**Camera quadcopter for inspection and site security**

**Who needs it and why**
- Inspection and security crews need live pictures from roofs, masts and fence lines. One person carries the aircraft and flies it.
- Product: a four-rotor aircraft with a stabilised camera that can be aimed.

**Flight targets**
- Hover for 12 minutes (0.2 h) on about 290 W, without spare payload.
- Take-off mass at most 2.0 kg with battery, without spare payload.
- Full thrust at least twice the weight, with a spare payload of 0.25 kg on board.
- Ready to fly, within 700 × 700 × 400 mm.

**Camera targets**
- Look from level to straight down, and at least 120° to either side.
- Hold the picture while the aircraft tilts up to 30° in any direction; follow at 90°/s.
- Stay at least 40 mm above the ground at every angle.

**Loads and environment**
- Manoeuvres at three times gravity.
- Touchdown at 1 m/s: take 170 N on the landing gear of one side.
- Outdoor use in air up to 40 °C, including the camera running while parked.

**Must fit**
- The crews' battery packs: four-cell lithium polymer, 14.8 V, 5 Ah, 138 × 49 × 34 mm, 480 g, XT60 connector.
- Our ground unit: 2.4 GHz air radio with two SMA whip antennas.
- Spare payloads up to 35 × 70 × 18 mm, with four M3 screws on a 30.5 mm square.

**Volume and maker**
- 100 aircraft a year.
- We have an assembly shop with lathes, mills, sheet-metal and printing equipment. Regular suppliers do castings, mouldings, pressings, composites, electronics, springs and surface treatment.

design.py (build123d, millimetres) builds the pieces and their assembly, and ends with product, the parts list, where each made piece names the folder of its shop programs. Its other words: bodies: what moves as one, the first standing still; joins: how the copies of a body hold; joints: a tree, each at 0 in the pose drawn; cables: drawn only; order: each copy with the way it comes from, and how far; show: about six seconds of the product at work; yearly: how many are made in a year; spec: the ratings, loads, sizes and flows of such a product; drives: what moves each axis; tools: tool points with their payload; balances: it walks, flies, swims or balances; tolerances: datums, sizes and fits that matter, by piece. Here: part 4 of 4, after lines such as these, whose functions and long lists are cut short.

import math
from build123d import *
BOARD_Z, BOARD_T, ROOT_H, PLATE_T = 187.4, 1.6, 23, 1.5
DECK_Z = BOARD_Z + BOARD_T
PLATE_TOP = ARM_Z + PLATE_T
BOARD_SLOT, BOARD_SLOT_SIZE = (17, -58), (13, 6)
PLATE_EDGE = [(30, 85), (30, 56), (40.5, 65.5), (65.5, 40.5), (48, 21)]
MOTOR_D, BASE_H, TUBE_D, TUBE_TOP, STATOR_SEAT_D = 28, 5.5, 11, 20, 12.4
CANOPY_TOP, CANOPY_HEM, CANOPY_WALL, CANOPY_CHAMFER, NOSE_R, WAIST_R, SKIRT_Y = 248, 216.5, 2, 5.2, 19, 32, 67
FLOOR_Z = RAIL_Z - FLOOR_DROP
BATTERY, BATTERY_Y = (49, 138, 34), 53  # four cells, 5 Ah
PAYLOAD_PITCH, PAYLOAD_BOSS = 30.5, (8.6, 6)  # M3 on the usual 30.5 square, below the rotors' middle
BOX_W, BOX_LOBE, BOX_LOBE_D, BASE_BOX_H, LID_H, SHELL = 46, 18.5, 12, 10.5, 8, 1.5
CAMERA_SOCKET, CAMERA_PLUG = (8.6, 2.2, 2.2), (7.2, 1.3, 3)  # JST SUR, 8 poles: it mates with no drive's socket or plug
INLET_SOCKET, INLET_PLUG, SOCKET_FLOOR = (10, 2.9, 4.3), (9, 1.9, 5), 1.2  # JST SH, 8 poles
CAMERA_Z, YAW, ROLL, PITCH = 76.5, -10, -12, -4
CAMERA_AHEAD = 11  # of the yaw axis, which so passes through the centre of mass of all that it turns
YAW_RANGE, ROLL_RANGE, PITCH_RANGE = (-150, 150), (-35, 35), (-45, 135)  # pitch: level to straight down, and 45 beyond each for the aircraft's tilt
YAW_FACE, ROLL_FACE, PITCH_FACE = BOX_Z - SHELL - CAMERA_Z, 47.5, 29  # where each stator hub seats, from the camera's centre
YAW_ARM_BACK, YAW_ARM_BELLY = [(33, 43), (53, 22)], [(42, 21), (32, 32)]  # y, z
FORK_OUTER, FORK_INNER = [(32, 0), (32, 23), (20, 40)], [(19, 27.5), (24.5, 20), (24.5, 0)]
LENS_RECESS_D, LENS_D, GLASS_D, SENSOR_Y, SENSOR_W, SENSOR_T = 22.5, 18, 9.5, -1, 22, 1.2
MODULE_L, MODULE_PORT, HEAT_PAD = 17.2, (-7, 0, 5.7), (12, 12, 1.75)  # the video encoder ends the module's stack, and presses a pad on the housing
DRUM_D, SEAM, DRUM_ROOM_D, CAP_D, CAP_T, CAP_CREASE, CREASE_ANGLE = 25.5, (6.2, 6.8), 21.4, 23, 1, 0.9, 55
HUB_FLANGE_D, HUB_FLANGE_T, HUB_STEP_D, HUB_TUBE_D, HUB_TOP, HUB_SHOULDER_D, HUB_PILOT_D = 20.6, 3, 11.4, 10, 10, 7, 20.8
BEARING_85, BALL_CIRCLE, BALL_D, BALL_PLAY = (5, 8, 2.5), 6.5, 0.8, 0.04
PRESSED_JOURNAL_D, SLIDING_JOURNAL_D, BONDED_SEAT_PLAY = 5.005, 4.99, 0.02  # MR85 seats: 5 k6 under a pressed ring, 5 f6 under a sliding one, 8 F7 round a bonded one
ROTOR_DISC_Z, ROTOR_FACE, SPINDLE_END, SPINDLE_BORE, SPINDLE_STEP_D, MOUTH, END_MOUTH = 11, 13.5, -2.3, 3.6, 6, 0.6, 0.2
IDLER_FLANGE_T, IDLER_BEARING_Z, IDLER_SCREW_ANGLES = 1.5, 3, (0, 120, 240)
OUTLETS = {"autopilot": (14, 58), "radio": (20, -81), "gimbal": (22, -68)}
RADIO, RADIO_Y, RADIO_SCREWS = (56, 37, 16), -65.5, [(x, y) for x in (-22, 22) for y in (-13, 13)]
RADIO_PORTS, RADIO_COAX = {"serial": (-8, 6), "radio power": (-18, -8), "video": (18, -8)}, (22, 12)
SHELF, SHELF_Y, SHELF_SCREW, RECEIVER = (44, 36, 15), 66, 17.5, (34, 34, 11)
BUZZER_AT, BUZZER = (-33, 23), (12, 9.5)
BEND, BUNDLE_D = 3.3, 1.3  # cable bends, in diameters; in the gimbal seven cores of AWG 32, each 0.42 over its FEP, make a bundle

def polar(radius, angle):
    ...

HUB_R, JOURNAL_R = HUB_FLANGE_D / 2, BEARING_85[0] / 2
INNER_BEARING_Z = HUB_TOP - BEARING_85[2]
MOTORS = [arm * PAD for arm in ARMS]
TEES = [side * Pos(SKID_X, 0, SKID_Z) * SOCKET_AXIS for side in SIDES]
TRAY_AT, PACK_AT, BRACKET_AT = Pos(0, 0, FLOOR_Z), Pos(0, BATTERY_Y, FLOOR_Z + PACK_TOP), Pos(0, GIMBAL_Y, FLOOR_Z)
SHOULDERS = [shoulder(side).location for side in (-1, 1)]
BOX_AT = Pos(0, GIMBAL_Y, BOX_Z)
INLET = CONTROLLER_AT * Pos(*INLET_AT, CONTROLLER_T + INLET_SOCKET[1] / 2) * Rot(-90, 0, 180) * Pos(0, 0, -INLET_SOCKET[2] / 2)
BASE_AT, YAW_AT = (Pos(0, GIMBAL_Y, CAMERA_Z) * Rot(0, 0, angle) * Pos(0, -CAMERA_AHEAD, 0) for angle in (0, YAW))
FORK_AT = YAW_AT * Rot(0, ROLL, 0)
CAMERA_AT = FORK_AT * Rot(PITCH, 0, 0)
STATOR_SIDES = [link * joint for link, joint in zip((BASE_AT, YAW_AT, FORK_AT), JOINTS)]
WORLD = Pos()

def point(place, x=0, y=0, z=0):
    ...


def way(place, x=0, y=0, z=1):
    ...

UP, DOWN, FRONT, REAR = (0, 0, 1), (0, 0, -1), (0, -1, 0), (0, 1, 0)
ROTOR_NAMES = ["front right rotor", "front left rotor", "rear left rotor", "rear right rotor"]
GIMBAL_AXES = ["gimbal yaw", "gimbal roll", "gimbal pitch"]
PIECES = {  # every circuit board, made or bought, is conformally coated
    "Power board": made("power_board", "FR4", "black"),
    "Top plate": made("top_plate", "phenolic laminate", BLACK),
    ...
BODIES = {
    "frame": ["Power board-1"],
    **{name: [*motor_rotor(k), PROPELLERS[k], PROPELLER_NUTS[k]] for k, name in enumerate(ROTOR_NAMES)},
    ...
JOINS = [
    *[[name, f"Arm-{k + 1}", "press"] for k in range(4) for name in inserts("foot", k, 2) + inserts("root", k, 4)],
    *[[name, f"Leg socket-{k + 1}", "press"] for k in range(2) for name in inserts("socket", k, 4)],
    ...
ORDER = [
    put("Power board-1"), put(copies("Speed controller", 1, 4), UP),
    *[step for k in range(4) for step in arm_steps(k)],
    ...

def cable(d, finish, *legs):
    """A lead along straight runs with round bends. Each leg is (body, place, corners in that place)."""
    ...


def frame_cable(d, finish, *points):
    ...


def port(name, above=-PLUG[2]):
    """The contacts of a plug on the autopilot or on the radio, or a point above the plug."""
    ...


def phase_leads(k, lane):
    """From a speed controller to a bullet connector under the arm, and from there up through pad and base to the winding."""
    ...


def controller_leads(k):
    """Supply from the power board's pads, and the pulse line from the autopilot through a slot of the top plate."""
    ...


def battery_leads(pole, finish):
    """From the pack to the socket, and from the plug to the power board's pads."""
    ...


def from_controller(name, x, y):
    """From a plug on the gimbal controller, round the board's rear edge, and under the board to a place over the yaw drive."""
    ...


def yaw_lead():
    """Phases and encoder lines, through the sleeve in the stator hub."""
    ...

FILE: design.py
def gimbal_lead(name):
    """From the controller through the hollow shafts, to the roll drive, the pitch drive or the camera."""
    hand = ("camera", "roll", "pitch").index(name) - 1
    u, v = polar(0.76, 270 + 120 * hand)
    (top_y, top_z), (back_y, back_z) = YAW_ARM_BACK
    side, duct_z, duct_y = 1.6 * hand, YAW_FACE - ROTOR_FACE - 3.8, ROLL_FACE - ROTOR_FACE - 3.4
    finish, y = "grey plastic" if name == "camera" else "black plastic", CAMERA_AHEAD + v
    legs = [("frame", BOX_AT, [*from_controller(name, u, v), (u, v, -SHELL - 4)]),
            ("yaw arm", YAW_AT, [(u, y, YAW_FACE - HUB_TOP), (u, y, duct_z), (side, top_y, top_z - 7)])]
    if name == "roll":
        stator_y = ROLL_FACE - HUB_FLANGE_T - 0.2
        return cable(BUNDLE_D, finish, *legs, ("yaw arm", YAW_AT, [(0, stator_y + 1, back_z + 1), (0, stator_y, DRUM_D / 2 + 2), (0, stator_y, HUB_R - 0.2)]))
    (inner_x, inner_y), (outer_x, outer_y), x = FORK_INNER[0], FORK_OUTER[1], 0.65 * hand
    legs += [("yaw arm", YAW_AT, [(side, ROLL_FACE + 2.2, back_z - 3), (x, ROLL_FACE + 5.3, -0.65), (x, ROLL_FACE - 3, -0.65)]),
             ("fork", FORK_AT, [(x, ROLL_FACE - HUB_TOP, 0), (x, duct_y, 0), (hand * DRUM_D / 2, duct_y + 0.4, 0), (hand * (inner_x + 2), inner_y + 4, 0),
                                (hand * (outer_x - 3.5), outer_y - 2, 0)])]
    if name == "pitch":
        return cable(BUNDLE_D, finish, *legs, ("fork", FORK_AT, [(PITCH_FACE - 1.9, DRUM_D / 2 + 2.2, 0), (PITCH_FACE - 3.2, HUB_R - 0.2, 0)]))
    plug_x, plug_y = MODULE_PORT[0] + CAMERA_SOCKET[2] - SOCKET_FLOOR - CAMERA_PLUG[2], SENSOR_Y + MODULE_PORT[2]
    return cable(BUNDLE_D, finish, *legs, ("fork", FORK_AT, [(-PITCH_FACE - 0.2, DRUM_D / 2, 0), (-PITCH_FACE - 0.6, 0, 0), (5 - PITCH_FACE, 0, 0)]),
                 ("camera", CAMERA_AT, [(HUB_TOP - PITCH_FACE, 0, 0), (ROTOR_FACE + 1.3 - PITCH_FACE, 0, 0), (plug_x - 2.4, plug_y - 0.8, 0), (plug_x, plug_y, 0)]))


def drop_lead(finish, lane, *start):
    """Down through the power board's slot and behind the bracket, into the gimbal's inlet plug; its cores are AWG 28, 0.8 over the insulation."""
    x = BOARD_SLOT[0] + 2.6 * (lane - 1.5)
    end = point(INLET, 2 * (1.5 - lane), 0, SOCKET_FLOOR + INLET_PLUG[2])
    rear = end[1] + 13
    return frame_cable(1.6, finish, *start, (x, BOARD_SLOT[1], DECK_Z + 13), (x, BOARD_SLOT[1], BOARD_Z - 6), (end[0], rear, FLOOR_Z - 4), (end[0], rear, end[2]), end)


def round_nose(name, side, y):
    """From a plug over the top plate's edge, down into the nose."""
    x, top = side * (PLATE_EDGE[0][0] + 3.5), port(name, 6.5)
    return [port(name), top, (x, y, top[2]), (x, y, DECK_Z + 16)]


def coaxial_lead(k):
    """From the radio to an antenna socket, in a loop that lets the canopy be lifted off."""
    side, (x, y), top = 2 * k - 1, RADIO_COAX, PLATE_TOP + RADIO[2] + 1.5
    loop = [(x, y + RADIO_Y, top), (x, y + RADIO_Y, LOOP_Z + 2), (38, -20, LOOP_Z + 2), (40, 14, LOOP_Z + 2), (44, 14, LOOP_Z - 12), (42, -18, LOOP_Z - 12)]
    return cable(1.2, "#8a6a4a plastic", ("frame", WORLD, [(side * x, y, z) for x, y, z in loop]), ("frame", SHOULDERS[k], [(0, 0, -17), (0, 0, -CANOPY_WALL - 6)]))


def bridge(d, finish, start, end, height):
    return frame_cable(d, finish, start, (*start[:2], height), (*end[:2], height), end)


LOOP_Z, OUTLET_Z = CANOPY_TOP - 7, DECK_Z + 6
# Supply rails and what hangs on them:
#   14.8 V, 20 to 25 A hovering and 58 A at most: pack, XT60 (the only hard isolator), 12 AWG leads, shunts and planes of the power board; then for each rotor
#       a 25 A fuse, 16 AWG leads, a 30 A speed controller that draws no more than 14 A, and three phase leads (16 A peak, commutated by back-EMF, no brake or encoder)
#   5 V, 1 A: 3 A fuse and step-down converter on the power board, six-core lead with current and voltage signals to the autopilot, which feeds receiver and buzzer
#   12 V, 0.35 A, for the air radio alone, and 12 V, 1.8 A, for the gimbal alone: each has its own 3 A fuse and step-down converter, which holds 12 V down to a pack
#       of 12.6 V and limits its current in a short circuit
#   gimbal inlet: the gimbal's 12 V alone, 0.5 A at rated torque and 1.8 A at most, on two JST SH contacts of 1 A and two AWG 28 cores for each pole
#   gimbal controller: three bridges and 3.3 V; a bundle each to the yaw, roll and pitch drive (three phases of 0.5 A; Hall encoder)
#       and to the camera (12 V, 0.17 A; video, inertial sensor)
#   signals: four pulse lines from the autopilot to the speed controllers, serial lines to radio and gimbal, video from gimbal to radio, two coaxial leads to the antennas
#   guard: the pack has no protection of its own; each branch's fuse clears a short circuit there, and the autopilot reads its voltage and lands before it is flat
#   stop: the kill switch is on the ground unit, and acts through radio and autopilot on the pulse lines
CABLES = [
    *battery_leads(0, "#d8342c rubber"), *battery_leads(1, "black rubber"),
    *[lead for k in range(4) for lead in controller_leads(k)],
    *[lead for k in range(4) for lane in (-1, 0, 1) for lead in phase_leads(k, lane)],
    frame_cable(1.8, "#d8342c plastic", port("power"), (*port("power")[:2], LOOP_Z), (PLATE_EDGE[0][0] - 2, 44, LOOP_Z),
                (PLATE_EDGE[0][0] + 3.5, 72, LOOP_Z - 4),
                (PLATE_EDGE[0][0] + 3.5, 72, DECK_Z + 15), (*OUTLETS["autopilot"], DECK_Z + 15), (*OUTLETS["autopilot"], OUTLET_Z - 1.7)),
    frame_cable(1.6, "#d8342c plastic", *round_nose("radio power", -1, -76), (*OUTLETS["radio"], DECK_Z + 16), (*OUTLETS["radio"], OUTLET_Z)),
    *[drop_lead(finish, lane, (x, OUTLETS["gimbal"][1], OUTLET_Z - 1.7), (x, OUTLETS["gimbal"][1], DECK_Z + 13))
      for lane, (finish, x) in enumerate((("#d8342c plastic", OUTLETS["gimbal"][0] - 1.25), ("black plastic", OUTLETS["gimbal"][0] + 1.25)))],
    drop_lead("black plastic", 2, *round_nose("gimbal", 1, -70)),
    drop_lead("black plastic", 3, *round_nose("video", 1, -76)),
    bridge(1.6, "black plastic", port("radio"), port("serial"), LOOP_Z),
    frame_cable(1.6, "black plastic", port("receiver"), (*port("receiver")[:2], LOOP_Z), (port("receiver")[0], SHELF_Y - RECEIVER[1] / 2 - 7, LOOP_Z),
                (port("receiver")[0], SHELF_Y - RECEIVER[1] / 2, PLATE_TOP + SHELF[2] + 5)),
    bridge(1.2, "#d8342c plastic", port("buzzer"), (BUZZER_AT[0] + 3, BUZZER_AT[1], PLATE_TOP + BUZZER[1]), LOOP_Z),
    coaxial_lead(0), coaxial_lead(1),
    yaw_lead(), *[gimbal_lead(name) for name in ("roll", "pitch", "camera")],
]


def from_pose(limits, pose):
    return [limit - pose for limit in limits]


def spin(turns):
    return {name: (-1) ** k * 360 * turns for k, name in enumerate(ROTOR_NAMES)}


product = {
    "name": "Camera quadcopter with three-axis gimbal",
    "yearly": 100,
    "pieces": PIECES,
    "bodies": BODIES,
    "joins": JOINS,
    "joints": [
        *[{"name": name, "type": "hinge", "on": "frame", "moves": name, "at": point(place), "axis": way(place)} for name, place in zip(ROTOR_NAMES, MOTORS)],
        {"name": "gimbal yaw", "type": "hinge", "on": "frame", "moves": "yaw arm", "at": point(STATOR_SIDES[0]), "axis": [0, 0, 1],
         "range": from_pose(YAW_RANGE, YAW)},
        {"name": "gimbal roll", "type": "hinge", "on": "yaw arm", "moves": "fork", "at": point(STATOR_SIDES[1]), "axis": way(YAW_AT, 0, 1, 0),
         "range": from_pose(ROLL_RANGE, ROLL)},
        {"name": "gimbal pitch", "type": "hinge", "on": "fork", "moves": "camera", "at": point(FORK_AT), "axis": way(FORK_AT, 1, 0, 0),
         "range": from_pose(PITCH_RANGE, PITCH)},
    ],
    # Rotors: 11.9 mN m an ampere, so 10.5 A rated and 15.5 A at the peak.
    # Gimbal: 12 microwebers in a tooth give 0.48 mN m an ampere-turn, so 1.1 W in the winding rated and 4.6 W at the peak, of the 6 W that 12 V can drive.
    "drives": [
        *[{"joint": name, "by": [f"Motor stator-{k + 1}", f"Motor rotor-{k + 1}"], "rated": 0.12, "peak": 0.18, "speed": 54000} for k,
          name in enumerate(ROTOR_NAMES)],
        *[{"joint": name, "by": [f"Gimbal stator-{k + 1}", f"Gimbal rotor-{k + 1}"], "rated": 0.012, "peak": 0.025, "speed": 90} for k,
          name in enumerate(GIMBAL_AXES)],
    ],
    # A spare payload of up to 42 x 80 x 20 comes in from the tail, and is screwed on the tray's four bosses.
    "tools": [{"on": "Battery tray-1", "at": point(TRAY_AT, z=PAYLOAD_BOSS[1]), "payload_kg": 0.25}],
    "balances": True,
    "cables": CABLES,
    "order": ORDER,
    # The bands that keep a gimbal bearing's pressed ring tight, and its sliding or bonded ring free
    "tolerances": {
        "Rotor hub": {"features": [{"at": [PRESSED_JOURNAL_D / 2, 0, (INNER_BEARING_Z + HUB_TOP) / 2], "size": "js6"},
                                   {"at": [SLIDING_JOURNAL_D / 2, 0, BEARING_85[2] / 2], "size": "h6"}]},
        "Idler pin": {"features": [{"at": [PRESSED_JOURNAL_D / 2, 0, IDLER_BEARING_Z + BEARING_85[2] / 2], "size": "js6"}]},
        "Stator hub": {"features": [{"at": [0, 0, (INNER_BEARING_Z + HUB_TOP) / 2], "size": "JS7"}, {"at": [0, 0, BEARING_85[2] / 2], "size": "JS6"}]}},
    "show": [
        {"move": {**spin(2), "gimbal yaw": -YAW, "gimbal roll": -ROLL, "gimbal pitch": -PITCH}, "seconds": 1, "steady": True},
        {"move": {**spin(5), "gimbal yaw": 100, "gimbal pitch": 35}, "seconds": 1.5, "steady": True},
        {"move": {**spin(9), "gimbal yaw": -80, "gimbal roll": 35, "gimbal pitch": -25}, "seconds": 2, "steady": True},
        {"move": {**spin(11), "gimbal yaw": -YAW, "gimbal roll": -10, "gimbal pitch": 90 - PITCH}, "seconds": 1, "steady": True},
        {"move": {**spin(13), "gimbal yaw": 0, "gimbal roll": 0, "gimbal pitch": 0}, "seconds": 1, "steady": True},
    ],
    "spec": {"grams": 1700, "volts": 14.8, "watts": 290, "run_hours": 0.2, "use": "outdoor",
             "mates": [["Battery tray-1", f"holes {PAYLOAD_PITCH}"]],
             # full thrust of a rotor (the four arms are alike), pack and payload at three times their weight, and a skid in a touchdown at 1 m/s
             "loads": [{"on": "Motor base-1", "newtons": 11, "way": way(MOTORS[0]), "at": point(MOTORS[0], z=BASE_H)},
                       {"on": "Battery tray-1", "newtons": 22, "way": list(DOWN), "at": point(TRAY_AT, y=BATTERY_Y)},
                       {"on": "Skid tee-2", "newtons": 170, "way": list(UP), "at": point(TEES[1])}]},
}
